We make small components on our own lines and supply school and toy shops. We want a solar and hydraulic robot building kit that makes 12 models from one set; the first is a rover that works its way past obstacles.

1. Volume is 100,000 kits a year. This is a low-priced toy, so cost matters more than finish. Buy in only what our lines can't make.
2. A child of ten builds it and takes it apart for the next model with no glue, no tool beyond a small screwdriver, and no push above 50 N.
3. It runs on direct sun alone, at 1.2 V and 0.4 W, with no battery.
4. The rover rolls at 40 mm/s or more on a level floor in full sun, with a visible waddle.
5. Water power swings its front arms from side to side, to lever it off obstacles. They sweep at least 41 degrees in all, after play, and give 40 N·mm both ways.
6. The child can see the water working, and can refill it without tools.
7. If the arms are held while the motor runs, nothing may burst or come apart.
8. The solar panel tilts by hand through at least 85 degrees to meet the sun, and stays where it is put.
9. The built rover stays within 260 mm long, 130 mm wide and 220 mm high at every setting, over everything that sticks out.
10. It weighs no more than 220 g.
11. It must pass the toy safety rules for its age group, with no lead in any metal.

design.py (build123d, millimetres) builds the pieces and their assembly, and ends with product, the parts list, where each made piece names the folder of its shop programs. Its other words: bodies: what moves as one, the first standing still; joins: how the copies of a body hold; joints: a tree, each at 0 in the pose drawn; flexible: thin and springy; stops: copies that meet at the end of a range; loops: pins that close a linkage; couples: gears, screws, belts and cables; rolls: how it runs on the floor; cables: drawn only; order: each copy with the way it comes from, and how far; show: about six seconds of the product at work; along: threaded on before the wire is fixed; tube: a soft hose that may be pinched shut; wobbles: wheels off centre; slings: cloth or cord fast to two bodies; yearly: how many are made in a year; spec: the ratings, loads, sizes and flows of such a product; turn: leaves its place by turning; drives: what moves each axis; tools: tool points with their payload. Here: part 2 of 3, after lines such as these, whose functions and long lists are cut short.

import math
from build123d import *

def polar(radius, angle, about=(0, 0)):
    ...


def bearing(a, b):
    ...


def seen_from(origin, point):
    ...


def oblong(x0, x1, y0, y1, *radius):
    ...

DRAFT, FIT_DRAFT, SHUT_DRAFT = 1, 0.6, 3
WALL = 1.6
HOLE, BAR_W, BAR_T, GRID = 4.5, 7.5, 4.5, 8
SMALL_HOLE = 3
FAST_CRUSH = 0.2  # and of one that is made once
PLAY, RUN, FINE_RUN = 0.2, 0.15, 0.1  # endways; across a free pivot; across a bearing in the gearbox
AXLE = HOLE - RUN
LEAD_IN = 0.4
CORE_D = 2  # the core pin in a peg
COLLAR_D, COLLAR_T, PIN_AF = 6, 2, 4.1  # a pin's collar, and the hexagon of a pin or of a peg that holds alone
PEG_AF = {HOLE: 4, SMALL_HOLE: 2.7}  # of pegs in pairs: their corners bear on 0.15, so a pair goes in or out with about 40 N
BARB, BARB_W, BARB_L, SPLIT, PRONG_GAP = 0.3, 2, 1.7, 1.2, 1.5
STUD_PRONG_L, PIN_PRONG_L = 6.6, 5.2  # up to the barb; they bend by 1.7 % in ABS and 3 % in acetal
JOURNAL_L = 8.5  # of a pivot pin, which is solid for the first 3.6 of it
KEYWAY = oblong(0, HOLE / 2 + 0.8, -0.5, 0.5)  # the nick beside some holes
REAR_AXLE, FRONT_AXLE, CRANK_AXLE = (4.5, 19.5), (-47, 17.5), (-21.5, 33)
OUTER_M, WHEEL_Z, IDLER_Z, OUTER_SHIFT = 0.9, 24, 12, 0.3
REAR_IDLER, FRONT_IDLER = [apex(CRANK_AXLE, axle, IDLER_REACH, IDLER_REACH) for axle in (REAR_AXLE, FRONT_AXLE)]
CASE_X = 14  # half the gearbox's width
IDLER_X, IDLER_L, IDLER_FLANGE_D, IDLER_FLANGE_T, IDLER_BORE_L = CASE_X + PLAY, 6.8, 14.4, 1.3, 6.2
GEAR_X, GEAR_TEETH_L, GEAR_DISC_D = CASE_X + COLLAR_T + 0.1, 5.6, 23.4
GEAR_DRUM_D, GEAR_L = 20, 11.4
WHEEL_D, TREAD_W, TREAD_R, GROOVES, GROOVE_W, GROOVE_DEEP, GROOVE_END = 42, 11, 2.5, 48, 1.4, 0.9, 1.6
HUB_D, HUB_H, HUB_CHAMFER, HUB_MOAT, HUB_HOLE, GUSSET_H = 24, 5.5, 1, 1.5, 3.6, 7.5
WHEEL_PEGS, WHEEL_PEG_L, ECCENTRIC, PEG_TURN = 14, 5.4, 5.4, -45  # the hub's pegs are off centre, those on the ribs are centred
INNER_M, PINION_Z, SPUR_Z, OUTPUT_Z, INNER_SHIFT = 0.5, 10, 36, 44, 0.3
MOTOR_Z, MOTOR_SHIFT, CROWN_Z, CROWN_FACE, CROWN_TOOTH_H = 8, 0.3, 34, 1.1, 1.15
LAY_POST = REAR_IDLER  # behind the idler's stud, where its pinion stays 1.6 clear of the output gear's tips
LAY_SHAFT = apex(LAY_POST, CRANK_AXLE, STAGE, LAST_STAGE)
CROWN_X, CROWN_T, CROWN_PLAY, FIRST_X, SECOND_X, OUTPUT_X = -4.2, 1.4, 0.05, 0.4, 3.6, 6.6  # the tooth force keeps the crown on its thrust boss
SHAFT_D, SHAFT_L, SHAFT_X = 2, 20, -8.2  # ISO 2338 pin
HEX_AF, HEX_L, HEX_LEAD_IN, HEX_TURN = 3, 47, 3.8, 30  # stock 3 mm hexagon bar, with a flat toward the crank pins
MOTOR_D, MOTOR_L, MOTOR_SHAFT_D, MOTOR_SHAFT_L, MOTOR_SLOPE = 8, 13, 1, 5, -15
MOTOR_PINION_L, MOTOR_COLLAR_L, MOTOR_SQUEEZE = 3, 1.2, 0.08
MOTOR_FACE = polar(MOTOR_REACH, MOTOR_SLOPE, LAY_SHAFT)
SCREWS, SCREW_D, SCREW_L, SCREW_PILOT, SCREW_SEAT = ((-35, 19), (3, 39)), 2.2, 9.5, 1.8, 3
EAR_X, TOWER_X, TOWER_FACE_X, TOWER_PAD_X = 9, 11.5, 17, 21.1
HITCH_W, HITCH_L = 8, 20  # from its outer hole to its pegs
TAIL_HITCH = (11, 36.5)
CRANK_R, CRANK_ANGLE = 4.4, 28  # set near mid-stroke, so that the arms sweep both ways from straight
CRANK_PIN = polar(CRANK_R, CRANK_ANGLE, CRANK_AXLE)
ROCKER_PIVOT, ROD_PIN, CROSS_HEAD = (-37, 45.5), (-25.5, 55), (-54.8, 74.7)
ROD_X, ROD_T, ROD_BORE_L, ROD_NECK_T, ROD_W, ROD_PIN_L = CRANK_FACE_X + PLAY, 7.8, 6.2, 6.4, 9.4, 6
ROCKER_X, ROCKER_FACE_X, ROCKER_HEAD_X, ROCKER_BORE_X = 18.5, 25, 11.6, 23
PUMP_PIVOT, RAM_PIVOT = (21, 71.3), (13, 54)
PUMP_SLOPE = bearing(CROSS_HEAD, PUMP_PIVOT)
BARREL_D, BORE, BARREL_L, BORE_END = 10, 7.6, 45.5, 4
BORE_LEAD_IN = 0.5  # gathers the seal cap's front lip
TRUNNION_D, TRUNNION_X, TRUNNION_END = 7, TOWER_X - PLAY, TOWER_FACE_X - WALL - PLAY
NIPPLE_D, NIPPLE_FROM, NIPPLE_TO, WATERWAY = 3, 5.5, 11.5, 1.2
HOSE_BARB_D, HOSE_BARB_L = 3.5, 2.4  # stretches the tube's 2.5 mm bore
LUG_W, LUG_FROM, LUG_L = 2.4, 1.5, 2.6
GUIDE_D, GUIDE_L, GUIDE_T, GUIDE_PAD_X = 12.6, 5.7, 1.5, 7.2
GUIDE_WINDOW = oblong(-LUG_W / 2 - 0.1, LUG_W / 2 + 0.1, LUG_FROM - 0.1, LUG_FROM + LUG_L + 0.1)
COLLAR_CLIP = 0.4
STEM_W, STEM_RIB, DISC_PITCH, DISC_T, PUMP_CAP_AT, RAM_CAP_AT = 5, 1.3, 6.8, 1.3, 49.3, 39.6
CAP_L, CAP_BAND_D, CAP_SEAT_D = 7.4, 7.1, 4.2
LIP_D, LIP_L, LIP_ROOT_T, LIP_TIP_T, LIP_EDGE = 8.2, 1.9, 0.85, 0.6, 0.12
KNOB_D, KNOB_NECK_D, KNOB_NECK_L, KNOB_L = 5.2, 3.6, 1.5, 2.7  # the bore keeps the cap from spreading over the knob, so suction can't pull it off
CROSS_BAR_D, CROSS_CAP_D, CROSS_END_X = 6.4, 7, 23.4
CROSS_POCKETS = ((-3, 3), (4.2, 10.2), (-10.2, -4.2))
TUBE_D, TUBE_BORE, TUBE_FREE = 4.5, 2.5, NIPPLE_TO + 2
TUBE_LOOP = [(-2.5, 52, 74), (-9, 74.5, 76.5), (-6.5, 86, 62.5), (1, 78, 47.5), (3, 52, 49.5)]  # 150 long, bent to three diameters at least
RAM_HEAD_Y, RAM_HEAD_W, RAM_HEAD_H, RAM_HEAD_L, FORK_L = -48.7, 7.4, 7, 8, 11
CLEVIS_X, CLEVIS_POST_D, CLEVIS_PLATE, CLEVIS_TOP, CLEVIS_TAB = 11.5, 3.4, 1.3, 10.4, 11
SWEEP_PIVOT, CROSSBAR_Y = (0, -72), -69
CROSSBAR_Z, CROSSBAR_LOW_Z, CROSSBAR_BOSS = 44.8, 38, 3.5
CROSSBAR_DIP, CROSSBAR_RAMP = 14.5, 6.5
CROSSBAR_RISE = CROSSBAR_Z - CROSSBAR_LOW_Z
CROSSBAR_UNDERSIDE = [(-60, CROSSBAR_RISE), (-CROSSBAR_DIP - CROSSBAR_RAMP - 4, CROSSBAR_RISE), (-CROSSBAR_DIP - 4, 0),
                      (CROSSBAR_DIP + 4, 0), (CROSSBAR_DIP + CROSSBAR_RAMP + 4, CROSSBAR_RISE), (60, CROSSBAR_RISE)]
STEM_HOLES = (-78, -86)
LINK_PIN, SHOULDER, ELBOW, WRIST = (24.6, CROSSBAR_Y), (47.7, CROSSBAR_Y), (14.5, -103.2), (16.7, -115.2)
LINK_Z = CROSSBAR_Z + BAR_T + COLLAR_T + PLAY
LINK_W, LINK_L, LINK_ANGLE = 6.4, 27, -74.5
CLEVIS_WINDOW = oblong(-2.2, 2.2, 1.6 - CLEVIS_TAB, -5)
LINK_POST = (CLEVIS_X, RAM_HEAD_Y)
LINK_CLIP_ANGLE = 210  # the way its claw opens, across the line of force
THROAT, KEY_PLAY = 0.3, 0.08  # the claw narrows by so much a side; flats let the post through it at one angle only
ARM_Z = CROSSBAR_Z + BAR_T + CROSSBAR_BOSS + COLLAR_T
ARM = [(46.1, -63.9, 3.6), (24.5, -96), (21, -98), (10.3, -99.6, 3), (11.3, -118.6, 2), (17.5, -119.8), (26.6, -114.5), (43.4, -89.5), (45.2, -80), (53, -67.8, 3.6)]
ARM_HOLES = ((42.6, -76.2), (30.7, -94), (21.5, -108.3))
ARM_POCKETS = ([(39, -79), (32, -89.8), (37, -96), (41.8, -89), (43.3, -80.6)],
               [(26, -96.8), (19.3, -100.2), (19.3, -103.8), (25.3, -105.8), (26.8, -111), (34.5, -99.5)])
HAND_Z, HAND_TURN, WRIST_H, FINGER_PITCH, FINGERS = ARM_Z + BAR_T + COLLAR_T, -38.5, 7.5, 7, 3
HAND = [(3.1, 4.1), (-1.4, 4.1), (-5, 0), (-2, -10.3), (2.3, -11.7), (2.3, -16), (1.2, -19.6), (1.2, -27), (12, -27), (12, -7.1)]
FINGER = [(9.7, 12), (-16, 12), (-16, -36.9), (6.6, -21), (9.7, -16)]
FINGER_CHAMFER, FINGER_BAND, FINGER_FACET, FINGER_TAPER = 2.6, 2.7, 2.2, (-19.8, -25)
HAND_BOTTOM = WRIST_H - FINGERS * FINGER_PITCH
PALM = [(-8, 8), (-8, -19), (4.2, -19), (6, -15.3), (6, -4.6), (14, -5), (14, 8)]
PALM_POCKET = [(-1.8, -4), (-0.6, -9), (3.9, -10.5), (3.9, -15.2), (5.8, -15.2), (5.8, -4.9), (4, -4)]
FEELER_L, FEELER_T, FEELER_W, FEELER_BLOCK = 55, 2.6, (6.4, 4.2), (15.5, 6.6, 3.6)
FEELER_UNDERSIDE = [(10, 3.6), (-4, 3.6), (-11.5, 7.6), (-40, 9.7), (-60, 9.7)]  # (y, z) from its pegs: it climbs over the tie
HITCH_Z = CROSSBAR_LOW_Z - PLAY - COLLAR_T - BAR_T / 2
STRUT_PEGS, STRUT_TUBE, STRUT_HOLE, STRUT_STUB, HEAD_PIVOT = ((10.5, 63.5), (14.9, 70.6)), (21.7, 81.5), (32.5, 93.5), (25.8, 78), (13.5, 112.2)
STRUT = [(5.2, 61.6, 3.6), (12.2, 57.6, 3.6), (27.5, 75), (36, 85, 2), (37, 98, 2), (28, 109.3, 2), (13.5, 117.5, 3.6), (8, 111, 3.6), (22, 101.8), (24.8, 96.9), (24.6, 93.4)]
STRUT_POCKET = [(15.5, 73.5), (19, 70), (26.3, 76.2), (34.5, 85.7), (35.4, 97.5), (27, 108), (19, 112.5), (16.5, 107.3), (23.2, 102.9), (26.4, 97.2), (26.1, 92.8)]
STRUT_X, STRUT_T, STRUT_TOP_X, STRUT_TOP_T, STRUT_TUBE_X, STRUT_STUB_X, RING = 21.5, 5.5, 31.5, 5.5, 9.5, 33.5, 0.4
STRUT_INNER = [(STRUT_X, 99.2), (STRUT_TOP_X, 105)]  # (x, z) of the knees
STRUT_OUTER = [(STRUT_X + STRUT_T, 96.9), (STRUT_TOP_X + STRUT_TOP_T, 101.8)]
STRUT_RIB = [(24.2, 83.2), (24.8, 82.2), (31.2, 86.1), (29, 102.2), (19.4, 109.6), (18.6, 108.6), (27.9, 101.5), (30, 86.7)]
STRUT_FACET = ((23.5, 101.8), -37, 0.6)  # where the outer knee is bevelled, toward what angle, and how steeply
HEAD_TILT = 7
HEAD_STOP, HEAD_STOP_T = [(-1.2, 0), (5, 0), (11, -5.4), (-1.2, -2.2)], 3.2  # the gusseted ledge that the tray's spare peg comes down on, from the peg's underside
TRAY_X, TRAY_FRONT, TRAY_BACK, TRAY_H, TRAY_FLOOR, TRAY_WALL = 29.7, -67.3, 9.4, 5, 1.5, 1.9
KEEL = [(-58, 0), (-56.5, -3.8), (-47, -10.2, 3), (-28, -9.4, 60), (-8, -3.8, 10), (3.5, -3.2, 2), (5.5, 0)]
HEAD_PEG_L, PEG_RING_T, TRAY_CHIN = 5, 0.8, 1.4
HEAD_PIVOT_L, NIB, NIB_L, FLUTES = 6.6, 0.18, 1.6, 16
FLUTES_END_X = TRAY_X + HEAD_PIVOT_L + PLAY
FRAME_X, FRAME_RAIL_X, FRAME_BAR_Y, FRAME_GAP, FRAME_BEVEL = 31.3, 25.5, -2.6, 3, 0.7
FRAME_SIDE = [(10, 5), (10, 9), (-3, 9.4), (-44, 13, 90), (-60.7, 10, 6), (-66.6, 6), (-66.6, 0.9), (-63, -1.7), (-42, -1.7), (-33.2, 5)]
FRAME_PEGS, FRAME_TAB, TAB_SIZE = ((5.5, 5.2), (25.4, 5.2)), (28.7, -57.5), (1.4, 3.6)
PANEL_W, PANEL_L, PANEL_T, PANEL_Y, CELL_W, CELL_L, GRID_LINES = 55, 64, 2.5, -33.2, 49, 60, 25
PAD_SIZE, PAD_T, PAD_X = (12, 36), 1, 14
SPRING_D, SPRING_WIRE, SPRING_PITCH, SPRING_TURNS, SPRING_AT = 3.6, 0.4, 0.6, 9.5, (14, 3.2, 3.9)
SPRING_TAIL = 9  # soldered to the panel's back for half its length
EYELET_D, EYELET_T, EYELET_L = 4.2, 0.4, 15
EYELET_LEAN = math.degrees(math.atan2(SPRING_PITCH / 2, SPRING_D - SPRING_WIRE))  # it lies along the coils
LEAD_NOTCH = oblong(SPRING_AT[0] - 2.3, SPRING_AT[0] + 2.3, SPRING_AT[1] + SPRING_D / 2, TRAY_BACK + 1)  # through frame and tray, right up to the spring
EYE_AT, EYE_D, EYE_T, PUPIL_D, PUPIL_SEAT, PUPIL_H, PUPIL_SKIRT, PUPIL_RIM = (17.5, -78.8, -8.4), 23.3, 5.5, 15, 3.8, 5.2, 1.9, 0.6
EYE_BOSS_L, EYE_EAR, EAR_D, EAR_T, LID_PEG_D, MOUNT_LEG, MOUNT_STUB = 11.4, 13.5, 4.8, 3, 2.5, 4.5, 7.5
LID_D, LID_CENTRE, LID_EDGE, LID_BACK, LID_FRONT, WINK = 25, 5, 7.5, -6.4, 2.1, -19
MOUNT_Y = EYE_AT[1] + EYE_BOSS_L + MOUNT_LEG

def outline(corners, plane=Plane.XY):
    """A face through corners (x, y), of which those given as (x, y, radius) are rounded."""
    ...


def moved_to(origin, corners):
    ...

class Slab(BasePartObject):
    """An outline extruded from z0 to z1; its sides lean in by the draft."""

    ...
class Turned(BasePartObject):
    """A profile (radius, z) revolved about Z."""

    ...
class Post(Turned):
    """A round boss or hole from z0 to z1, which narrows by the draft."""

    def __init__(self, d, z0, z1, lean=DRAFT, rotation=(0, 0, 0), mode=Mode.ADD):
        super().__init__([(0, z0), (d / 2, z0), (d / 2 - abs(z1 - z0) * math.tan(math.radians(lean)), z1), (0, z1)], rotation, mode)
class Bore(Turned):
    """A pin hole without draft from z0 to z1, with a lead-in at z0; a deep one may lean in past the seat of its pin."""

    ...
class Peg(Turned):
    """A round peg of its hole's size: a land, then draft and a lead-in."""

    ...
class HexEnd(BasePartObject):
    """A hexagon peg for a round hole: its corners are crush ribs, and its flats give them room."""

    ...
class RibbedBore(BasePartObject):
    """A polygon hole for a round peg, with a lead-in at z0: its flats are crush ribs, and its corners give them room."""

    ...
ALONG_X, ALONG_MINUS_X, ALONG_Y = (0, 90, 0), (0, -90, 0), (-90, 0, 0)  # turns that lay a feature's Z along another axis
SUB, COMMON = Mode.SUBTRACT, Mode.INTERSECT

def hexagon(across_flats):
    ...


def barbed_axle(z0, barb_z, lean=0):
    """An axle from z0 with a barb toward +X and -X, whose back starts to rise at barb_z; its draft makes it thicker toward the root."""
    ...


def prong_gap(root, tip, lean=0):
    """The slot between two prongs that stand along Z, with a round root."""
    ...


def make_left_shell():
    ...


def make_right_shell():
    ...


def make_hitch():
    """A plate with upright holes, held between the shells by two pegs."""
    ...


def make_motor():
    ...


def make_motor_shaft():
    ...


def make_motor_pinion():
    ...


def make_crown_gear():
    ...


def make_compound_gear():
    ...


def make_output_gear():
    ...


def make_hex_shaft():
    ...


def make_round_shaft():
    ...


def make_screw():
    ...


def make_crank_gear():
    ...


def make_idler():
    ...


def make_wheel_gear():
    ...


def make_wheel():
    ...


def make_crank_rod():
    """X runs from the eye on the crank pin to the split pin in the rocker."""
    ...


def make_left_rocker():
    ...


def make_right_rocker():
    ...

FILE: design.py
# Hydraulics. The cylinders lie along Y, with the rod toward -Y.
def make_barrel():
    r, mouth, barb = BARREL_D / 2, -BARREL_L, NIPPLE_TO - HOSE_BARB_L
    with BuildPart() as barrel:
        Turned([(0, mouth), (BORE / 2, mouth), (r, mouth + 0.05), (r, -BORE_END + 1.4, 1.5), (2.4, 0), (2.3, NIPPLE_FROM - 0.1),
                (NIPPLE_D / 2, NIPPLE_FROM), (NIPPLE_D / 2, barb - 0.05), (HOSE_BARB_D / 2, barb), (TUBE_BORE / 2, NIPPLE_TO), (0, NIPPLE_TO)], ALONG_Y)
        for way in (ALONG_X, ALONG_MINUS_X):
            Turned([(0, 0), (TRUNNION_D / 2, 0), (TRUNNION_D / 2, TRUNNION_X - 0.1), (AXLE / 2, TRUNNION_X), (AXLE / 2, TRUNNION_END - 0.2),
                    (AXLE / 2 - 0.2, TRUNNION_END), (0, TRUNNION_END)], way)
        for way in (ALONG_X, ALONG_MINUS_X):
            Post(CORE_D, TRUNNION_END, 2.2, FIT_DRAFT, way, SUB)
        Slab(oblong(-LUG_W / 2, LUG_W / 2, mouth + LUG_FROM, mouth + LUG_FROM + LUG_L), r - 0.5, GUIDE_D / 2)
        Bore(BORE, mouth, -BORE_END, BORE_LEAD_IN, ALONG_Y)
        Post(WATERWAY, NIPPLE_TO, -BORE_END, 0, ALONG_Y, SUB)
    return barrel.part


def make_guide_collar():
    """Clips over the barrel's mouth from above; its window takes the barrel's lug. Z points out of the mouth."""
    gap, slot = BARREL_D / 2 - COLLAR_CLIP, (STEM_W + PLAY) / 2
    with BuildPart() as collar:
        for end in (GUIDE_T, -GUIDE_L):
            Post(GUIDE_D + 0.2, 0, end)
        Slab(oblong(-GUIDE_PAD_X, GUIDE_PAD_X, -2.6, 2.6), 0, -GUIDE_L)
        for way in (1, -1):
            Slab(oblong(way * (GUIDE_D / 2 - 0.1), way * 9, -1.5, 1.5), -1.2, -GUIDE_L, -DRAFT, mode=SUB)
        Post(BARREL_D + 0.05, 0, -GUIDE_L, -FIT_DRAFT, mode=SUB)
        Slab([(gap, 0), (-gap, 0), (-gap, -2.6), (-gap - 2.5, -6), (-gap - 2.5, -8), (gap + 2.5, -8), (gap + 2.5, -6), (gap, -2.6)], 0, -GUIDE_L, -FIT_DRAFT, mode=SUB)
        Slab([(-slot, -8), (slot, -8), (slot, slot, 1.5), (-slot, slot, 1.5)], 0, GUIDE_T, 0, mode=SUB)
        Slab(GUIDE_WINDOW, BARREL_D / 2 - 0.5, GUIDE_D, -DRAFT, ALONG_Y, SUB)
    return collar.part


def make_piston(cap_at):
    """The ribbed stem of both rods, with two guide discs and the knob for the seal cap."""
    r, seat = (BORE - RUN) / 2, cap_at + LIP_L
    neck = seat + KNOB_NECK_L
    with BuildPart() as piston:
        for way in (1, -1):
            Slab(oblong(-STEM_W / 2, STEM_W / 2, 2, cap_at - 0.5), 0, way * STEM_RIB / 2, 0)
            Slab(oblong(-STEM_RIB / 2, STEM_RIB / 2, 2, cap_at - 0.5), 0, way * STEM_W / 2)
        for y in (cap_at - DISC_T - DISC_PITCH, cap_at - DISC_T):
            Turned([(0, y), (r, y + 0.1), (r, y + DISC_T - 0.1), (0, y + DISC_T)], ALONG_Y)
        Turned([(0, cap_at - 0.5), (CAP_SEAT_D / 2, cap_at - 0.5), (CAP_SEAT_D / 2, seat), (KNOB_NECK_D / 2, seat), (KNOB_NECK_D / 2, neck), (KNOB_D / 2, neck),
                (KNOB_D / 2, neck + 0.4), (KNOB_NECK_D / 2 - 0.1, seat + KNOB_L), (0, seat + KNOB_L)], ALONG_Y)
    return piston.part


def make_pump_rod():
    bar, cap, inner, outer = CROSS_BAR_D / 2, CROSS_CAP_D / 2, ROCKER_HEAD_X - PLAY, ROCKER_X + PLAY
    with BuildPart() as rod:
        add(make_piston(PUMP_CAP_AT))
        for way in (ALONG_X, ALONG_MINUS_X):
            Turned([(0, 0), (bar, 0), (bar, inner - 0.05), (AXLE / 2, inner), (AXLE / 2, outer), (cap, outer + 0.05), (cap, outer + 1.1), (1.2, outer + 1.2),
                    (1.2, CROSS_END_X - 1.7), (cap, CROSS_END_X - 1.6), (cap, CROSS_END_X - 0.6), (cap - 0.5, CROSS_END_X - 0.1), (0, CROSS_END_X)], way)
        for side in (1, -1):
            Slab(oblong(side * (outer + 0.5), side * (CROSS_END_X - 1), 0.3 - cap, cap - 0.3), -0.55, 0.55, 0)
            Slab(oblong(side * (outer + 0.5), side * (CROSS_END_X - 1), -0.55, 0.55), 0.3 - cap, cap - 0.3, 0)
        for way in (1, -1):
            for x0, x1 in CROSS_POCKETS:
                Slab(oblong(x0, x1, -1.8, 1.8), way * bar, way * 0.7, mode=SUB)
    return rod.part


def make_ram_rod():
    w, h, fork = RAM_HEAD_W / 2, RAM_HEAD_H / 2, -FORK_L
    with BuildPart() as rod:
        for way in (1, -1):
            Slab(oblong(-w, w, fork - 4, RAM_HEAD_L / 2), 0, way * h)
        extrude(outline([(fork - h, -h, h - 0.1), (RAM_HEAD_L, -h), (RAM_HEAD_L, h), (fork - h, h, h - 0.1)], Plane.YZ), amount=RAM_HEAD_W, both=True, mode=COMMON)
        add(make_piston(RAM_CAP_AT))
        for way in (1, -1):
            Slab(oblong(-w - 0.5, w + 0.5, -BAR_W / 2 - 0.9, -BAR_W / 2), 0, way * h)  # a rib in front of the clevis
        for way in (1, -1):
            Slab(oblong(1.3 - w, w - 1.3, fork - 5, -3.9), 0, way * h, -DRAFT, mode=SUB)
        with Locations((0, fork)):
            Cylinder(SMALL_HOLE / 2, RAM_HEAD_W - 1, rotation=ALONG_X)  # a cross pin for other models
        Bore(HOLE, -h, h)
        Slab(KEYWAY, h, 0, rotation=(0, 0, 180), mode=SUB)
    return rod.part


def make_seal_cap():
    """Two tapered lips back to back: pressure tightens the one and suction the other. In 50 Shore A they press on the bore with 1.4 N together; oiled, they drag 0.25 N."""
    band, edge, neck, knob = CAP_BAND_D / 2, LIP_D / 2, LIP_L + KNOB_NECK_L - 0.05, LIP_L + KNOB_L + 0.05
    lip = [(band - LIP_ROOT_T, LIP_L), (edge - 0.05 - LIP_TIP_T, 0), (edge - 0.05, 0), (edge, LIP_EDGE), (band, LIP_L)]
    with BuildPart() as cap:
        Turned([(KNOB_NECK_D / 2, LIP_L), *lip, *[(r, CAP_L - z) for r, z in lip[::-1]], (0, CAP_L - LIP_L),
                (0, knob), (KNOB_NECK_D / 2, knob), (KNOB_D / 2 + 0.05, neck + 0.5), (KNOB_D / 2 + 0.05, neck), (KNOB_NECK_D / 2, neck)])
    return cap.part


def tube_way():
    """The middle of the tube's free loop, from the pump's nipple to the ram's."""
    pump, ram = [(0, *polar(TUBE_FREE, slope, pivot)) for slope, pivot in ((PUMP_SLOPE, PUMP_PIVOT), (0, RAM_PIVOT))]
    return Spline(pump, *TUBE_LOOP, ram, tangents=[(0, *polar(1, PUMP_SLOPE)), (0, -1, 0)], mode=Mode.PRIVATE)


def make_tube():
    """As fitted: its ends swell over the nipples and close in behind their barbs."""
    way, r, bore, barb = tube_way(), TUBE_D / 2, TUBE_BORE / 2, NIPPLE_TO - HOSE_BARB_L
    neck, swell, start = NIPPLE_D / 2 - 0.15, (HOSE_BARB_D - TUBE_BORE) / 4, NIPPLE_FROM + 0.2
    with BuildPart() as tube:
        with BuildSketch(Plane(way @ 0, z_dir=way % 0)):
            Circle(r)
            Circle(bore, mode=SUB)
        sweep(path=way)
        with Locations(Pos(0, *PUMP_PIVOT) * Rot(PUMP_SLOPE, 0, 0), Pos(0, *RAM_PIVOT)):
            Turned([(neck, start), (r + swell / 2, start), (r + swell, barb, 8), (r, NIPPLE_TO + 1), (r, TUBE_FREE), (bore, TUBE_FREE), (bore, NIPPLE_TO - 0.7),
                    (HOSE_BARB_D / 2 - 0.15, barb), (neck, barb - 0.05)], ALONG_Y)
    return tube.part


# Pins
def make_fixed_pin():
    with BuildPart() as pin:
        Post(COLLAR_D, 0, COLLAR_T, 0)
        HexEnd(0, -BAR_T, flats=PIN_AF)
        HexEnd(COLLAR_T, COLLAR_T + BAR_T, flats=PIN_AF)
        with BuildSketch(Plane.XZ):
            with Locations((0, COLLAR_T / 2)):
                SlotOverall(8, 1.4, rotation=90)
        extrude(amount=COLLAR_D, both=True, mode=SUB)
    return pin.part


def make_snap_pin(journal):
    barb_z = COLLAR_T + journal + 0.3
    with BuildPart() as pin:
        Post(COLLAR_D, 0, COLLAR_T, 0)
        add(barbed_axle(COLLAR_T, barb_z))
        add(prong_gap(barb_z - PIN_PRONG_L, barb_z + BARB_L), mode=SUB)
        HexEnd(0, -BAR_T, flats=PIN_AF)
        with BuildSketch(Plane.XZ):
            with Locations((0, -2.1)):
                SlotOverall(2.8, SPLIT, rotation=90)
        extrude(amount=COLLAR_D, both=True, mode=SUB)
    return pin.part


def make_pivot_pin():
    """The long pin, for the overhung wheels and the front frame."""
    return make_snap_pin(JOURNAL_L)


def make_link_pin():
    return make_snap_pin(BAR_T)


# Sweep. These pieces lie as on the rover, with Z up.
def make_clevis():
    """Cradles the ram's head, with a post for the link on each side."""
    w, h, t, end = RAM_HEAD_W / 2 + 0.05, RAM_HEAD_H / 2, CLEVIS_PLATE, CLEVIS_X + 4
    low, high = LINK_Z - RAM_PIVOT[1] - PLAY, LINK_Z - RAM_PIVOT[1] + BAR_T + PLAY
    side = [(w, -h), (w, high + t), (end, high + t), (end, high), (w + 1.5, high), (w + 1.5, low), (end, low), (end, low - t), (w + 1.5, low - t), (w + 1.5, -h - t)]
    front = [(x, -z) for x, z in side] + [(-x, -z) for x, z in side[::-1]]
    with BuildPart() as clevis:
        for way in (1, -1):
            Slab(front, 0, way * BAR_W / 2, FIT_DRAFT, ALONG_Y)
        Slab(oblong(0.5 - end, end - 0.5, -3.5, 3.5, 3.4), -6, 6, 0, mode=COMMON)
        Slab(oblong(-w, w, h + 0.04, h + t - 0.04), -3, -CLEVIS_TAB, FIT_DRAFT, ALONG_Y)
        Slab(CLEVIS_WINDOW, -h, -h - t, -DRAFT, mode=SUB)
        HexEnd(-h - 0.1, BAR_T - h, flats=PIN_AF)
        with Locations((CLEVIS_X, 0), (-CLEVIS_X, 0)):
            Post(CLEVIS_POST_D, low - 0.2, high + 0.2, 0)
            for way in (1, -1):
                Slab(oblong(way * (CLEVIS_POST_D / 2 - THROAT - KEY_PLAY), way * 2, -2, 2), low, high, 0, mode=SUB)
            Post(AXLE, high + t - 0.2, CLEVIS_TOP, 0)
        with BuildSketch(Plane.XZ):
            with Locations((CLEVIS_X, CLEVIS_TOP), (-CLEVIS_X, CLEVIS_TOP)):
                SlotOverall(2 * (CLEVIS_TOP - high - t - 0.8), SPLIT, rotation=90)
        extrude(amount=AXLE, both=True, mode=SUB)
    return clevis.part


def make_link():
    """X runs forward from the clip on the clevis."""
    w = LINK_W / 2
    eye = polar(math.dist(LINK_POST, LINK_PIN), bearing(LINK_POST, LINK_PIN) - LINK_ANGLE)
    throat = CLEVIS_POST_D / 2 - THROAT
    with BuildPart() as link:
        Slab([(-w, -w, w - 0.1), (LINK_L + 2.6, -w, 1), (LINK_L + 2.6, w, 1), (eye[0] + 3.7, w + 0.6),
              (eye[0] + 3.7, eye[1] + 3.7, 3), (eye[0] - 3.7, eye[1] + 3.7, 3), (eye[0] - 3.7, w), (-w, w, w - 0.1)], 0, BAR_T)
        Slab(oblong(4, LINK_L - 3.5, 1.3 - w, w - 1.3), BAR_T, WALL, mode=SUB)
        with Locations(eye):
            Bore(HOLE, 0, BAR_T, 0.5)
        for at, turn in (((0, 0), LINK_CLIP_ANGLE - LINK_ANGLE), ((LINK_L, 0), 0)):
            with Locations(at):
                Post(CLEVIS_POST_D + FINE_RUN, 0, BAR_T, -FIT_DRAFT, mode=SUB)
                Slab([(0, -throat), (1.7, -throat), (6, -throat - 2), (6, throat + 2), (1.7, throat), (0, throat)], 0, BAR_T, -FIT_DRAFT, rotation=(0, 0, turn), mode=SUB)
    return link.part


def make_crossbar():
    """The origin is on the pivot, at the underside of the dropped middle."""
    y, w, end, top = CROSSBAR_Y - SWEEP_PIVOT[1], BAR_W / 2, SHOULDER[0] + BAR_W / 2, CROSSBAR_RISE + BAR_T
    nose, ramp = STEM_HOLES[1] - SWEEP_PIVOT[1] - w, CROSSBAR_DIP + CROSSBAR_RAMP
    half = [(GRID, nose, 2), (GRID, y - w, 2), (end, y - w, w - 0.1), (end, y + w, w - 0.1)]
    with BuildPart() as bar:
        Slab(half + [(-x, *rest) for x, *rest in half[::-1]], 0, top)
        extrude(outline(CROSSBAR_UNDERSIDE + [(60, top), (ramp, top), (CROSSBAR_DIP, BAR_T), (-CROSSBAR_DIP, BAR_T), (-ramp, top), (-60, top)], Plane.XZ),
                amount=30, both=True, mode=COMMON)
        for way in (1, -1):
            with Locations((way * SHOULDER[0], y)):
                Post(7, top, top + CROSSBAR_BOSS)
                Bore(HOLE, top + CROSSBAR_BOSS, 0, lean=DRAFT)
            with Locations((way * LINK_PIN[0], y), (way * (LINK_PIN[0] + GRID), y)):
                Bore(HOLE, top, 0, lean=DRAFT)
            with Locations(*[(way * GRID / 2, at - SWEEP_PIVOT[1]) for at in STEM_HOLES]):
                Bore(HOLE, BAR_T, 0, lean=DRAFT)
            Slab(oblong(way * (LINK_PIN[0] + GRID + 3.6), way * (SHOULDER[0] - 3.6), y - 2.2, y + 2.2), CROSSBAR_RISE, top - WALL, mode=SUB)
            Slab(oblong(way * 3.8, way * ramp, y - 2.2, y + 2.2), 0, BAR_T - WALL, mode=SUB)
            Slab(oblong(way * (CROSSBAR_DIP + 2.6), way * (ramp - 0.1), y - 2.1, y + 2.1), BAR_T - WALL, BAR_T + 1, mode=SUB)
        Post(BAR_W, BAR_T, JOURNAL_L)
        Bore(HOLE, 0, JOURNAL_L)
    return bar.part


def feeler_layer(low, high):
    """What lies between low and high above the feeler's underside."""
    with BuildPart() as layer:
        extrude(outline([(y, z + low) for y, z in FEELER_UNDERSIDE] + [(y, z + high) for y, z in FEELER_UNDERSIDE[::-1]], Plane.YZ), amount=30, both=True)
    return layer.part


def make_feeler():
    """The origin lies between its two pegs, on the crossbar."""
    (block_w, block_l, block_h), (root, tip) = FEELER_BLOCK, FEELER_W
    block = oblong(-block_w / 2, block_w / 2, -block_l / 2, block_l / 2)
    half = [block[2], block[1], (root / 2, -block_l / 2), (root / 2, 16 - FEELER_L), (tip / 2, -FEELER_L, tip / 2 - 0.2)]
    groove = [(1.9, -block_l / 2 - 1), (1.9, 16 - FEELER_L), (0.9, 2 - FEELER_L)]
    with BuildPart() as feeler:
        Slab(half + [(-x, *rest) for x, *rest in half[::-1]], block_h, 14)
        add(feeler_layer(0, FEELER_T), mode=COMMON)
        with BuildPart(mode=SUB):
            Slab(groove + [(-x, y) for x, y in groove[::-1]], 14, block_h)
            add(feeler_layer(1.3, 10), mode=COMMON)
        Slab(block, block_h, 0)
        with Locations((GRID / 2, 0), (-GRID / 2, 0)):
            HexEnd(0, -BAR_T)
            Slab(oblong(-2.5, 2.5, -2, 2), block_h + FEELER_T, WALL, mode=SUB)
            Post(CORE_D + 0.2, WALL, 1.2 - BAR_T, mode=SUB)
    return feeler.part


def make_tie():
    end = ELBOW[0] + BAR_W / 2
    with BuildPart() as tie:
        Slab(oblong(-end, end, -BAR_W / 2, BAR_W / 2, BAR_W / 2 - 0.1), 0, BAR_T)
        Slab(oblong(4 - ELBOW[0], ELBOW[0] - 4, -2.2, 2.2), 0, BAR_T - WALL, mode=SUB)
        with Locations((ELBOW[0], 0), (-ELBOW[0], 0)):
            Post(7, BAR_T, BAR_T + CROSSBAR_BOSS)
            Bore(HOLE, BAR_T + CROSSBAR_BOSS, 0, lean=DRAFT)
    return tie.part


def make_arm(left):
    with BuildPart() as arm:
        Slab(moved_to(SHOULDER, ARM), 0, BAR_T)
        chamfer(arm.edges().group_by(Axis.Z)[-1], 0.2)
        for pocket in ARM_POCKETS:
            Slab(moved_to(SHOULDER, pocket), 0, BAR_T - WALL, mode=SUB)
        with Locations(*moved_to(SHOULDER, [SHOULDER, ELBOW, *ARM_HOLES])):
            Bore(HOLE, 0, BAR_T)
        with Locations(seen_from(SHOULDER, WRIST)):
            Bore(HOLE, BAR_T, 0)
        with Locations(*moved_to(SHOULDER, [ELBOW, WRIST])):
            Slab(KEYWAY, BAR_T, 2, rotation=(0, 0, 30), mode=SUB)
        if not left:
            mirror(about=Plane.YZ, mode=Mode.REPLACE)
    return arm.part


def make_left_arm():
    return make_arm(True)


def make_right_arm():
    return make_arm(False)


def make_hand(left):
    """Three faceted fingers; the origin is under the wrist, and X is square to their backs."""
    under, (knuckle, tip) = FINGER_PITCH - FINGER_CHAMFER - FINGER_BAND, FINGER_TAPER
    with BuildPart(mode=Mode.PRIVATE) as finger:
        Slab(FINGER, under, 0, math.degrees(math.atan2(FINGER_FACET, under)))
        Slab(FINGER, under, under + FINGER_BAND, 0)
        Slab(FINGER, under + FINGER_BAND, FINGER_PITCH, math.degrees(math.atan2(FINGER_FACET, FINGER_CHAMFER)))
        for root, end in ((0, under + 0.6), (FINGER_PITCH, under + FINGER_BAND - 0.4)):
            Slab([(-root, knuckle), (-end, tip), (-end, tip - 3), (end - 2 * root, tip - 3)], 0, 12, -DRAFT, ALONG_X, SUB)
    with BuildPart() as hand:
        with Locations(*[(0, 0, HAND_BOTTOM + k * FINGER_PITCH) for k in range(FINGERS)]):
            add(finger.part)
        Slab(HAND, WRIST_H, HAND_BOTTOM, mode=COMMON)
        Slab(PALM, 0, HAND_BOTTOM, -DRAFT, mode=SUB)
        Slab(PALM_POCKET, 0, WRIST_H - WALL, mode=SUB)
        Bore(HOLE, 0, WRIST_H, lean=DRAFT)
        if not left:
            mirror(about=Plane.YZ, mode=Mode.REPLACE)
    return hand.part


def make_left_hand():
    return make_hand(True)


def make_right_hand():
    return make_hand(False)


# Head
def strut_crank(knees, inward=0):
    """All that lies inside one of the strut's cranked faces."""
    (low_x, low), (high_x, high) = [(x - inward, z - STRUT_PEGS[0][1] + inward / 2) for x, z in knees]
    with BuildPart() as inside:
        extrude(outline([(-40, -30), (90, -30), (90, high_x), (high, high_x), (low, low_x), (-40, low_x)], Plane.YZ), amount=70, both=True)
        if knees is STRUT_OUTER:
            at, toward, slope = STRUT_FACET
            split(bisect_by=Plane((*seen_from(STRUT_PEGS[0], at), knees[1][0]), z_dir=(*polar(slope, toward), 1)).offset(-inward), keep=Keep.BOTTOM)
            Slab(oblong(-70, 70, -40, 90), 0, low_x, 0)
    return inside.part


def fluted_socket():
    """The inside of a strut's top socket, up to the end of its flutes."""
    lands = [polar(HOLE / 2 - 0.1 if k % 2 else HOLE / 2 + NIB + 0.04, 180 * k / FLUTES + HEAD_TILT) for k in range(2 * FLUTES)]
    with BuildPart() as socket:
        Slab(lands, FLUTES_END_X, TRAY_X, -FIT_DRAFT)
        Post(HOLE, FLUTES_END_X, TRAY_X, -FIT_DRAFT)
    return socket.part


def make_strut(left):
    foot, face, top = STRUT_PEGS[0], STRUT_X + STRUT_T, STRUT_TOP_X + STRUT_TOP_T
    pegs, (tube, hole, stub, socket) = moved_to(foot, STRUT_PEGS), moved_to(foot, [STRUT_TUBE, STRUT_HOLE, STRUT_STUB, HEAD_PIVOT])
    with BuildPart() as strut:
        Slab(moved_to(foot, STRUT), STRUT_X, top, FIT_DRAFT)
        add(strut_crank(STRUT_OUTER), mode=COMMON)
        add(strut_crank(STRUT_INNER), mode=SUB)
        with BuildPart(mode=SUB):
            Slab(moved_to(foot, STRUT_POCKET), STRUT_X, top)
            add(strut_crank(STRUT_OUTER, WALL), mode=COMMON)
            with Locations(tube, hole, pegs[1]):
                Post(7.4, STRUT_X, top, -DRAFT, mode=SUB)
            Slab(moved_to(foot, STRUT_RIB), STRUT_X, top, -FIT_DRAFT, mode=SUB)
        with Locations(Pos(*socket) * Rot(0, 0, HEAD_TILT) * Pos(-GRID, -PEG_AF[HOLE] / 2)):
            Slab(HEAD_STOP, STRUT_TOP_X, STRUT_TOP_X + HEAD_STOP_T, FIT_DRAFT)
        with Locations(*pegs):
            Post(6.6, STRUT_X, TOWER_PAD_X)
        for at, z in ((pegs[0], face), (socket, top)):
            with Locations(at):
                Post(6.4, z, z + RING)
        with Locations(tube):
            Post(7.3, STRUT_X, STRUT_TUBE_X, FIT_DRAFT)
            for end in (face, STRUT_TUBE_X):
                Post(HOLE, STRUT_X, end, -FIT_DRAFT, mode=SUB)
        with Locations(*pegs):
            Bore(HOLE, TOWER_PAD_X, face + RING, lean=-DRAFT)
        with Locations(hole):
            Post(HOLE, STRUT_X, face, -FIT_DRAFT, mode=SUB)
        with Locations(stub):
            Peg(SMALL_HOLE, face, STRUT_STUB_X)
        with Locations(socket):
            Post(6.6, STRUT_TOP_X, TRAY_X + 0.1)
            Bore(HOLE - 0.02, TRAY_X + 0.1, top + RING, 0.5)
            add(fluted_socket(), mode=SUB)
        if not left:
            mirror(about=Plane.XY, mode=Mode.REPLACE)
    return strut.part


def make_left_strut():
    return make_strut(True)


def make_right_strut():
    return make_strut(False)


def head_pivot():
    """A split peg along Z, with a nib on each prong."""
    r, tip = AXLE / 2, HEAD_PIVOT_L
    with BuildPart() as peg:
        Slab([(HOLE / 2 + NIB, 0), (r - 0.2, 0.36), (0.2 - r, 0.36), (-HOLE / 2 - NIB, 0), (0.2 - r, -0.36), (r - 0.2, -0.36)], tip - NIB_L, tip, 0)
        Turned([(0, tip - NIB_L), (r, tip - NIB_L), (r + 0.3, tip - NIB_L + 0.3), (r + 0.3, tip - 0.5), (r - 0.3, tip), (0, tip)], mode=COMMON)
        Turned([(0, -0.5), (r, -0.5), (r, tip - LEAD_IN), (r - LEAD_IN, tip), (0, tip)])
        add(prong_gap(0, tip), mode=SUB)
    return peg.part


def tray_chin():
    """The bevel under the tray's front wall."""
    with BuildPart() as chin:
        extrude(outline([(TRAY_FRONT + TRAY_CHIN, 0), (TRAY_FRONT - 3, 0), (TRAY_FRONT - 3, TRAY_CHIN), (TRAY_FRONT, TRAY_CHIN)], Plane.YZ), amount=TRAY_X + 1, both=True)
    return chin.part


def make_tray():
    inner, socket = TRAY_X - TRAY_WALL, EYE_AT[2] + MOUNT_LEG
    half = [(4, TRAY_FRONT - 2), (5.5, TRAY_FRONT), (TRAY_X - 1.5, TRAY_FRONT), (TRAY_X, TRAY_FRONT + 1.5), (TRAY_X, TRAY_BACK - 1.5), (TRAY_X - 1.5, TRAY_BACK)]
    with BuildPart() as tray:
        Slab(half + [(-x, y) for x, y in half[::-1]], 0, TRAY_H)
        add(tray_chin(), mode=SUB)
        Slab(oblong(-inner, inner, TRAY_FRONT + TRAY_WALL - 0.1, TRAY_BACK - TRAY_WALL, 0.8), TRAY_H, TRAY_FLOOR, mode=SUB)
        for way in (1, -1):
            with BuildPart():
                Slab(oblong(way * inner, way * TRAY_X, TRAY_FRONT, TRAY_BACK), 0, -11)
                extrude(outline(KEEL, Plane.YZ), amount=TRAY_X + 1, both=True, mode=COMMON)
            with Locations((0, -GRID)):
                Post(COLLAR_D, TRAY_X - 0.5, TRAY_X + PEG_RING_T, rotation=(0, way * 90, 0))
                HexEnd(TRAY_X + PEG_RING_T, TRAY_X + HEAD_PEG_L, (0, way * 90, 90))
            with Locations(Pos(way * TRAY_X, 0) * Rot(0, way * 90, 90)):
                add(head_pivot())
            with Locations(*[(way * x, y) for x, y in FRAME_PEGS]):
                Slab(oblong(-2.9, 2.9, -2.8, 2.8), TRAY_FLOOR, TRAY_H)
                Bore(SMALL_HOLE, TRAY_H, TRAY_FLOOR)
            with Locations((way * FRAME_TAB[0], FRAME_TAB[1])):
                Slab(oblong(-TAB_SIZE[0] / 2, TAB_SIZE[0] / 2, -TAB_SIZE[1] / 2, TAB_SIZE[1] / 2), TRAY_H, TRAY_H + 2.9, 0)
            with Locations((way * EYE_AT[0], MOUNT_Y)):
                Post(7.6, TRAY_CHIN, socket)
                Bore(HOLE, socket, TRAY_FLOOR)
            Slab(oblong(way * (EYE_AT[0] + 3), way * (inner - 0.8), MOUNT_Y - WALL / 2, MOUNT_Y + WALL / 2), 0, socket + 0.2)
            Slab([(way * x, y) for x, y in LEAD_NOTCH], TRAY_H, TRAY_FLOOR + 0.2, mode=SUB)
            with Locations((way * SPRING_AT[0], SPRING_AT[1] - SPRING_D / 2 - 0.05)):
                Slab(oblong(-2.4, 2.4, -1.2, 0), TRAY_FLOOR, TRAY_H)  # backs the spring as the eyelet is pushed in
    return tray.part


def frame_pocket():
    rail, channel = FRAME_RAIL_X, TRAY_X + 0.1
    with BuildPart() as pocket:
        Slab([(channel, -54), (channel, TRAY_BACK - 4.2), (channel - 2.9, TRAY_BACK - 1.3), (FRAME_GAP / 2 + 1.5, TRAY_BACK - 1.3),
              (FRAME_GAP / 2 + 1.5, FRAME_BAR_Y + 1.3), (rail + 1.5, FRAME_BAR_Y + 1.3), (rail + 1.5, -54)], TRAY_H, 14)
        with Locations((0, 0, -WALL)):
            add(extrude(outline(FRAME_SIDE, Plane.YZ), amount=FRAME_X, mode=Mode.PRIVATE), mode=COMMON)
    return pocket.part

def make_frame_half(left):
    rail, channel = FRAME_RAIL_X, TRAY_X + 0.1
    plan = [(FRAME_X, -66.5), (FRAME_X, TRAY_BACK - 3.4), (FRAME_X - 3.6, TRAY_BACK + 0.2), (FRAME_GAP / 2 + 1.2, TRAY_BACK + 0.2), (FRAME_GAP / 2, TRAY_BACK - 1),
            (FRAME_GAP / 2, FRAME_BAR_Y), (rail, FRAME_BAR_Y), (rail, -62), (rail + 2.5, -66.5)]
    with BuildPart() as frame:
        Slab(plan, TRAY_H, 14)
        Slab(oblong(channel, FRAME_X, -66.5, -30), TRAY_H, -3, FIT_DRAFT)
        with BuildPart(mode=COMMON) as side:
            extrude(outline(FRAME_SIDE, Plane.YZ), amount=FRAME_X)
            chamfer([edge for edge in side.edges().group_by(Axis.X)[-1] if edge.center().Z > TRAY_H + 2.2], FRAME_BEVEL)
        chamfer([edge for edge in frame.edges().filter_by(Axis.X) if edge.center().Z > 8.5 and edge.length > 15], FRAME_BEVEL / 2)
        add(frame_pocket(), mode=SUB)
        with Locations(*FRAME_PEGS):
            Slab(oblong(-3, 3, -2.2, 3.2), TRAY_H, 8, -DRAFT)
            HexEnd(TRAY_H, TRAY_FLOOR + 0.3, hole=SMALL_HOLE)
        with Locations(FRAME_TAB):
            Slab(oblong(-TAB_SIZE[0] / 2, TAB_SIZE[0] / 2, -TAB_SIZE[1] / 2, TAB_SIZE[1] / 2), TRAY_H, 14, -FIT_DRAFT, mode=SUB)
        Slab(oblong(SPRING_AT[0] + 3.5, SPRING_AT[0] + 9, TRAY_BACK - 4, TRAY_BACK - 1.5), 8.6, 9.6)  # a thumb pad
        Slab(LEAD_NOTCH, TRAY_H, 10, -SHUT_DRAFT, mode=SUB)
        if not left:
            mirror(about=Plane.YZ, mode=Mode.REPLACE)
    return frame.part


def make_left_frame():
    return make_frame_half(True)


def make_right_frame():
    return make_frame_half(False)


def make_pad():
    with BuildPart() as pad:
        with BuildSketch():
            RectangleRounded(*PAD_SIZE, 0.5)
        extrude(amount=PAD_T)
    return pad.part


def make_panel_board():
    with BuildPart() as board:
        Slab(oblong(-PANEL_W / 2, PANEL_W / 2, -PANEL_L / 2, PANEL_L / 2, 1), 0, PANEL_T, 0)
        Slab(oblong(-CELL_W / 2, CELL_W / 2, -CELL_L / 2, CELL_L / 2), PANEL_T, PANEL_T - 0.4, 0, mode=SUB)
    return board.part


def make_panel_grid():
    with BuildPart() as grid:
        with BuildSketch(Plane.XY.offset(PANEL_T)):
            Rectangle(CELL_W - 2, 1.8)  # bus strip
            with GridLocations((CELL_W - 3) / (GRID_LINES - 1), 0, GRID_LINES, 1):
                Rectangle(0.3, CELL_L - 2)
        extrude(amount=-0.15)
    return grid.part


def make_panel_cell():
    with BuildPart() as cell:
        Slab(oblong(-CELL_W / 2, CELL_W / 2, -CELL_L / 2, CELL_L / 2), PANEL_T, PANEL_T - 0.4, 0)
        add(make_panel_grid(), mode=SUB)
    return cell.part


def make_panel_spring():
    """An open-wound spring terminal on a tail from the panel. Its round wires lead the eyelet in between two turns, which stand closer than the eyelet is thick."""
    r, length = (SPRING_D - SPRING_WIRE) / 2, SPRING_PITCH * SPRING_TURNS
    with BuildPart() as spring:
        coil = Edge.make_helix(SPRING_PITCH, length, r).moved(Pos(-length / 2, 0, 0) * Rot(*ALONG_X))
        with BuildSketch(Plane(coil @ 0, z_dir=coil % 0)) as wire:
            Circle(SPRING_WIRE / 2)
        sweep(path=coil, is_frenet=True)
        extrude(wire.sketch, amount=-SPRING_TAIL)
    return spring.part


def make_eyelet():
    with BuildPart() as eyelet:
        with BuildSketch(Plane.YZ):
            with Locations((4, 0)):
                Rectangle(4, 1.6)
            with Locations(((SPRING_D - SPRING_WIRE) / 2, 0)):
                Circle(EYELET_D / 2)
                Circle(1.1, mode=SUB)
        extrude(amount=EYELET_T / 2, both=True)
        Turned([(0, 5), (0.9, 5), (0.9, 8), (1.1, 8.2), (1.1, EYELET_L - 2), (0.8, EYELET_L), (0, EYELET_L)], ALONG_Y)
    return eyelet.part


def make_eye_ring():
    """Z points the way the eye looks."""
    r, pupil = EYE_D / 2, PUPIL_D / 2
    with BuildPart() as ring:
        Turned([(r, -EYE_T), (r - 0.1, 0, 0.5), (r - 1.3, 0), (pupil + 0.4, -1.8), (0, -1.8), (0, -EYE_T),
                (pupil + 1.2, -EYE_T), (pupil + 1.25, -3.2), (r - 1.45, -2), (r - 1.35, -EYE_T)])
        RibbedBore(PUPIL_D, -1.8, -PUPIL_SEAT, ribs=10, crush=1.5 * FAST_CRUSH)
        Post(BAR_W, -EYE_T, -EYE_BOSS_L)
        Bore(HOLE, -EYE_BOSS_L, -PUPIL_SEAT, lean=-DRAFT)
        Slab([(-EAR_D / 2, r - 1), (EAR_D / 2, r - 1), (EAR_D / 2, EYE_EAR + EAR_D / 2, EAR_D / 2 - 0.1),
              (-EAR_D / 2, EYE_EAR + EAR_D / 2, EAR_D / 2 - 0.1)], -EYE_T, EAR_T - EYE_T)
        with Locations((0, EYE_EAR)):
            Bore(LID_PEG_D, EAR_T - EYE_T, -EYE_T)
    return ring.part


def make_pupil():
    r, skirt = PUPIL_D / 2, PUPIL_SKIRT
    with BuildPart() as pupil:
        with BuildSketch(Plane.XZ):
            with BuildLine():
                Polyline((r - 1.4, skirt - 0.6), (r - 1.35, 0), (r - 0.3, 0), (r, 0.3), (r, skirt), (r - PUPIL_RIM, skirt), (r - PUPIL_RIM - 0.05, skirt + 0.5))
                TangentArc((0, PUPIL_H), (r - PUPIL_RIM - 0.05, skirt + 0.5), tangent=(1, 0))
                Line((0, PUPIL_H), (0, PUPIL_H - 1.4))
                TangentArc((0, PUPIL_H - 1.4), (r - 1.4, skirt - 0.6), tangent=(1, 0))
            make_face()
        revolve(axis=Axis.Z)
    return pupil.part


def lid_room():
    with BuildPart() as room:
        with Locations((0, LID_CENTRE)):
            Post(LID_D - 2.4, LID_BACK, LID_FRONT - 1.5, SHUT_DRAFT)
    return room.part


def make_eyelid():
    with BuildPart() as lid:
        with Locations((0, LID_CENTRE)):
            Post(LID_D, LID_BACK, LID_FRONT)
        fillet(lid.edges().group_by(Axis.Z)[-1], 0.4)
        Slab(oblong(-LID_D, LID_D, LID_EDGE, LID_D), LID_BACK, LID_FRONT + 1, mode=COMMON)
        add(lid_room(), mode=SUB)
        with Locations((0, LID_CENTRE + LID_D / 2)):
            Slab(oblong(-0.4, 0.4, -0.6, 0.15), LID_BACK, LID_FRONT - 0.4)  # a seam along its crown
        with Locations((0, EYE_EAR)):
            Post(3.4, LID_FRONT - 1.5, EAR_T - EYE_T)
        with BuildPart():  # a square peg: its four narrow corners crush before they strain the ring's thin ear
            with Locations((0, EYE_EAR)):
                Peg(LID_PEG_D + FAST_CRUSH, EAR_T - EYE_T, -EYE_T, ease=0.04)
                Slab([polar(LID_PEG_D / 2 + FAST_CRUSH, 45 + 90 * k) for k in range(4)], EAR_T - EYE_T, -EYE_T, FIT_DRAFT, mode=COMMON)
    return lid.part


def make_eye_mount():
    """An elbow with a pin on X and on Y, and a spare one on Z."""
    with BuildPart() as mount:
        for way in (1, -1):
            Slab([(-3, -3, 2.5), (MOUNT_LEG, -3), (MOUNT_LEG, 3), (3, 3), (3, MOUNT_LEG), (-3, MOUNT_LEG)], 0, way * 2.6)
        HexEnd(MOUNT_LEG - 0.1, MOUNT_LEG + BAR_T, (0, 90, 90), flats=PIN_AF)
        HexEnd(MOUNT_LEG - 0.1, MOUNT_LEG + BAR_T, ALONG_Y, flats=PIN_AF)
        Slab(hexagon(PEG_AF[HOLE]), 2.6, MOUNT_STUB)
        Slab([(-1.5, -1.5), (3, -1.5), (3, 1.5), (1.5, 1.5), (1.5, 3), (-1.5, 3)], -2.6, 1, mode=SUB)
        Post(CORE_D, 1, MOUNT_STUB - 1.3, mode=SUB)
    return mount.part


# Where the pieces stand
def meshing(centre, count, other, other_count, other_phase, near=0):
    """The angle of a tooth of a gear that meshes with the other one, as near as can be to an angle."""
    line, step = bearing(other, centre), 360 / count
    phase = line + 180 + step / 2 - (other_phase - line) * other_count / count
    return phase + step * round((near - phase) / step)


REAR_IDLER_PHASE = meshing(REAR_IDLER, IDLER_Z, CRANK_AXLE, WHEEL_Z, CRANK_ANGLE)
FRONT_IDLER_PHASE = meshing(FRONT_IDLER, IDLER_Z, CRANK_AXLE, WHEEL_Z, CRANK_ANGLE)
REAR_PHASE = meshing(REAR_AXLE, WHEEL_Z, REAR_IDLER, IDLER_Z, REAR_IDLER_PHASE, -90 + PEG_TURN)
FRONT_PHASE = meshing(FRONT_AXLE, WHEEL_Z, FRONT_IDLER, IDLER_Z, FRONT_IDLER_PHASE, 90)
SECOND_PHASE = meshing(LAY_SHAFT, PINION_Z, CRANK_AXLE, OUTPUT_Z, CRANK_ANGLE)
FIRST_PHASE = meshing(LAY_POST, PINION_Z, LAY_SHAFT, SPUR_Z, SECOND_PHASE)
CROWN_PHASE = meshing(LAY_SHAFT, PINION_Z, LAY_POST, SPUR_Z, FIRST_PHASE)
MOTOR_PHASE = 180 / MOTOR_Z - (CROWN_PHASE - MOTOR_SLOPE) * CROWN_Z / MOTOR_Z

# The front wheels run off centre, half a turn apart: the rover stands on the lower one and waddles as it drives.
LOW_WHEEL = polar(ECCENTRIC, FRONT_PHASE + 180, FRONT_AXLE)
STANCE = Pos(0, 0, WHEEL_D / 2) * Rot(-bearing(LOW_WHEEL, REAR_AXLE), 0, 0) * Pos(0, -REAR_AXLE[0], -REAR_AXLE[1])
HEAD = STANCE * Pos(0, *HEAD_PIVOT) * Rot(HEAD_TILT, 0, 0)
PUMP = STANCE * Pos(0, *PUMP_PIVOT) * Rot(PUMP_SLOPE, 0, 0)
PUMP_ROD = STANCE * Pos(0, *CROSS_HEAD) * Rot(PUMP_SLOPE, 0, 0)
RAM, RAM_ROD = STANCE * Pos(0, *RAM_PIVOT), STANCE * Pos(0, RAM_HEAD_Y, RAM_PIVOT[1])
PUMP_CAP, RAM_CAP = PUMP_ROD * Pos(0, PUMP_CAP_AT, 0), RAM_ROD * Pos(0, RAM_CAP_AT, 0)
LEFT, RIGHT = 1, -1
SIDES = (LEFT, RIGHT)


def on_side(at=(0, 0), turn=0, x=0, side=LEFT):
    """At (y, z), with the piece's Z pointing outward on that side from x."""
    return STANCE * Plane.YZ.location * Pos(*at) * Rot(0, 0, turn) * Rot(90 - 90 * side, 0, 0) * Pos(0, 0, x)


def on_top(at, z, side=LEFT, turn=0):
    return STANCE * Pos(side * at[0], at[1], z) * Rot(0, 0, side * turn)


MOTOR = on_side(MOTOR_FACE, MOTOR_SLOPE) * Rot(0, -90, 0)
GEAR_FACE_X = GEAR_X + GEAR_L
EYES = [HEAD * Pos(side * EYE_AT[0], *EYE_AT[1:]) * Rot(90, 0, 0) * Rot(0, 0, turn) for side, turn in zip(SIDES, (0, WINK))]
EYE_MOUNTS = [HEAD * Plane((side * EYE_AT[0], MOUNT_Y, EYE_AT[2]), x_dir=leg, z_dir=(-side, 0, 0)).location for side, leg in zip(SIDES, ((0, -1, 0), (0, 0, 1)))]
SPRINGS = [HEAD * Pos(side * SPRING_AT[0], *SPRING_AT[1:]) for side in SIDES]
PANEL = HEAD * Pos(0, PANEL_Y, TRAY_FLOOR + PAD_T)

if __name__ == "__main__":
    hitch, screw, fixed_pin, pivot_pin = make_hitch(), make_screw(), make_fixed_pin(), make_pivot_pin()
    compound_gear, crank_gear, idler, wheel_gear, wheel = make_compound_gear(), make_crank_gear(), make_idler(), make_wheel_gear(), make_wheel()
    crank_rod, barrel, guide_collar, seal_cap = make_crank_rod(), make_barrel(), make_guide_collar(), make_seal_cap()
    pad, panel_spring, eyelet = make_pad(), make_panel_spring(), make_eyelet()
    eye_ring, pupil, eyelid, eye_mount = make_eye_ring(), make_pupil(), make_eyelid(), make_eye_mount()
    assembly = Compound(children=[
        on_side() * make_right_shell(),  # Right shell-1
        on_side() * make_left_shell(),  # Left shell-1
        on_top(SWEEP_PIVOT, HITCH_Z) * hitch,  # Hitch-1
        on_top((0, TAIL_HITCH[0] + HITCH_L), TAIL_HITCH[1], turn=180) * hitch,  # Hitch-2
        *[on_side(at, x=SCREW_SEAT) * screw for at in SCREWS],  # Screw
        MOTOR * make_motor(),  # Motor-1
        MOTOR * make_motor_shaft(),  # Motor shaft-1
        MOTOR * Pos(0, 0, MOTOR_SHAFT_L - MOTOR_PINION_L) * Rot(0, 0, MOTOR_PHASE) * make_motor_pinion(),  # Motor pinion-1
        on_side(LAY_SHAFT, x=SHAFT_X) * make_round_shaft(),  # Round shaft-1
        on_side(LAY_SHAFT, CROWN_PHASE, CROWN_X) * make_crown_gear(),  # Crown gear-1
        on_side(LAY_POST, FIRST_PHASE, FIRST_X) * compound_gear,  # Compound gear-1
        on_side(LAY_SHAFT, SECOND_PHASE, SECOND_X) * compound_gear,  # Compound gear-2
        on_side(CRANK_AXLE, CRANK_ANGLE) * make_output_gear(),  # Output gear-1
        on_side(CRANK_AXLE, CRANK_ANGLE + HEX_TURN) * make_hex_shaft(),  # Hex shaft-1
        *[on_side(CRANK_AXLE, CRANK_ANGLE, GEAR_X, side) * crank_gear for side in SIDES],  # Crank gear
        *[on_side(at, phase, IDLER_X, side) * idler for at, phase in ((REAR_IDLER, REAR_IDLER_PHASE), (FRONT_IDLER, FRONT_IDLER_PHASE)) for side in SIDES],  # Idler
        *[on_side(at, 0, CASE_X, side) * pivot_pin for at in (REAR_AXLE, FRONT_AXLE) for side in SIDES],  # Pivot pin
        *[on_side(at, phase, GEAR_X, side) * wheel_gear for at, phase in ((REAR_AXLE, REAR_PHASE), (FRONT_AXLE, FRONT_PHASE)) for side in SIDES],  # Wheel gear
        *[on_side(REAR_AXLE, REAR_PHASE, GEAR_FACE_X + GUSSET_H, side) * Rot(0, 0, -90 - PEG_TURN) * wheel for side in SIDES],  # Wheel
        *[on_side(FRONT_AXLE, FRONT_PHASE + 90 + 90 * side, GEAR_FACE_X + HUB_H + TREAD_W, side) * Pos(ECCENTRIC, 0, 0) * Rot(180, 0, 0) * wheel for side in SIDES],  # Wheel
        *[on_side(CRANK_PIN, bearing(CRANK_PIN, ROD_PIN), ROD_X, side) * crank_rod for side in SIDES],  # Crank rod
        on_side(ROCKER_PIVOT) * make_left_rocker(),  # Left rocker-1
        on_side(ROCKER_PIVOT) * make_right_rocker(),  # Right rocker-1
        *[place * barrel for place in (PUMP, RAM)],  # Barrel
        *[place * Pos(0, -BARREL_L, 0) * Rot(90, 0, 0) * guide_collar for place in (PUMP, RAM)],  # Guide collar
        PUMP_ROD * make_pump_rod(),  # Pump rod-1
        RAM_ROD * make_ram_rod(),  # Ram rod-1
        *[place * Rot(*ALONG_Y) * seal_cap for place in (PUMP_CAP, RAM_CAP)],  # Seal cap
        STANCE * make_tube(),  # Tube-1
        RAM_ROD * make_clevis(),  # Clevis-1
        on_top(LINK_POST, LINK_Z, turn=LINK_ANGLE) * make_link(),  # Link-1
        on_top(SWEEP_PIVOT, HITCH_Z + BAR_T / 2) * pivot_pin,  # Pivot pin-5
        on_top(LINK_PIN, CROSSBAR_Z + BAR_T) * make_link_pin(),  # Link pin-1
        on_top(SWEEP_PIVOT, CROSSBAR_LOW_Z) * make_crossbar(),  # Crossbar-1
        on_top((0, STEM_HOLES[1]), CROSSBAR_LOW_Z + BAR_T) * make_feeler(),  # Feeler-1
        on_top((0, ELBOW[1]), CROSSBAR_Z) * make_tie(),  # Tie-1
        *[on_top(at, z - COLLAR_T, side) * fixed_pin for at, z in ((SHOULDER, ARM_Z), (ELBOW, ARM_Z), (WRIST, HAND_Z)) for side in SIDES],  # Fixed pin
        on_top(SHOULDER, ARM_Z, LEFT) * make_left_arm(),  # Left arm-1
        on_top(SHOULDER, ARM_Z, RIGHT) * make_right_arm(),  # Right arm-1
        on_top(WRIST, HAND_Z, LEFT, HAND_TURN) * make_left_hand(),  # Left hand-1
        on_top(WRIST, HAND_Z, RIGHT, HAND_TURN) * make_right_hand(),  # Right hand-1
        on_side(STRUT_PEGS[0]) * make_left_strut(),  # Left strut-1
        on_side(STRUT_PEGS[0]) * make_right_strut(),  # Right strut-1
        HEAD * make_tray(),  # Tray-1
        *[HEAD * Pos(side * PAD_X, PANEL_Y, TRAY_FLOOR) * pad for side in SIDES],  # Pad
        PANEL * make_panel_board(),  # Solar panel-1
        PANEL * make_panel_cell(),  # Solar cell-1
        PANEL * make_panel_grid(),  # Solar grid-1
        *[place * panel_spring for place in SPRINGS],  # Spring terminal
        *[place * Rot(0, EYELET_LEAN, 0) * eyelet for place in SPRINGS],  # Lead eyelet
        HEAD * make_left_frame(),  # Left frame-1
        HEAD * make_right_frame(),  # Right frame-1
        *[place * eye_mount for place in EYE_MOUNTS],  # Eye mount
        *[place * eye_ring for place in EYES],  # Eye ring
        *[place * Pos(0, 0, -PUPIL_SEAT) * pupil for place in EYES],  # Pupil
        *[place * eyelid for place in EYES],  # Eyelid
    ])


def spot(x, y, z, frame=STANCE):
    return [round(v, 3) for v in (frame * Pos(x, y, z)).position]


def way(x, y, z, frame=STANCE):
    return [round(v, 5) for v in (frame * Pos(x, y, z)).position - frame.position]


def hinge(name, on, at, axis, **more):
    return {"name": name, "type": "hinge", "on": on, "moves": name, "at": at, "axis": axis, **more}


def gears(follows, drive, ratio, *between):
    return {"follows": follows, "drive": drive, "ratio": ratio, "between": list(between)}


def put(*copies, way_in, travel=40):
    return {"put": list(copies), "from": way_in, "travel": travel}


def each(name, *numbers):
    return [f"{name}-{number}" for number in numbers or (1, 2)]
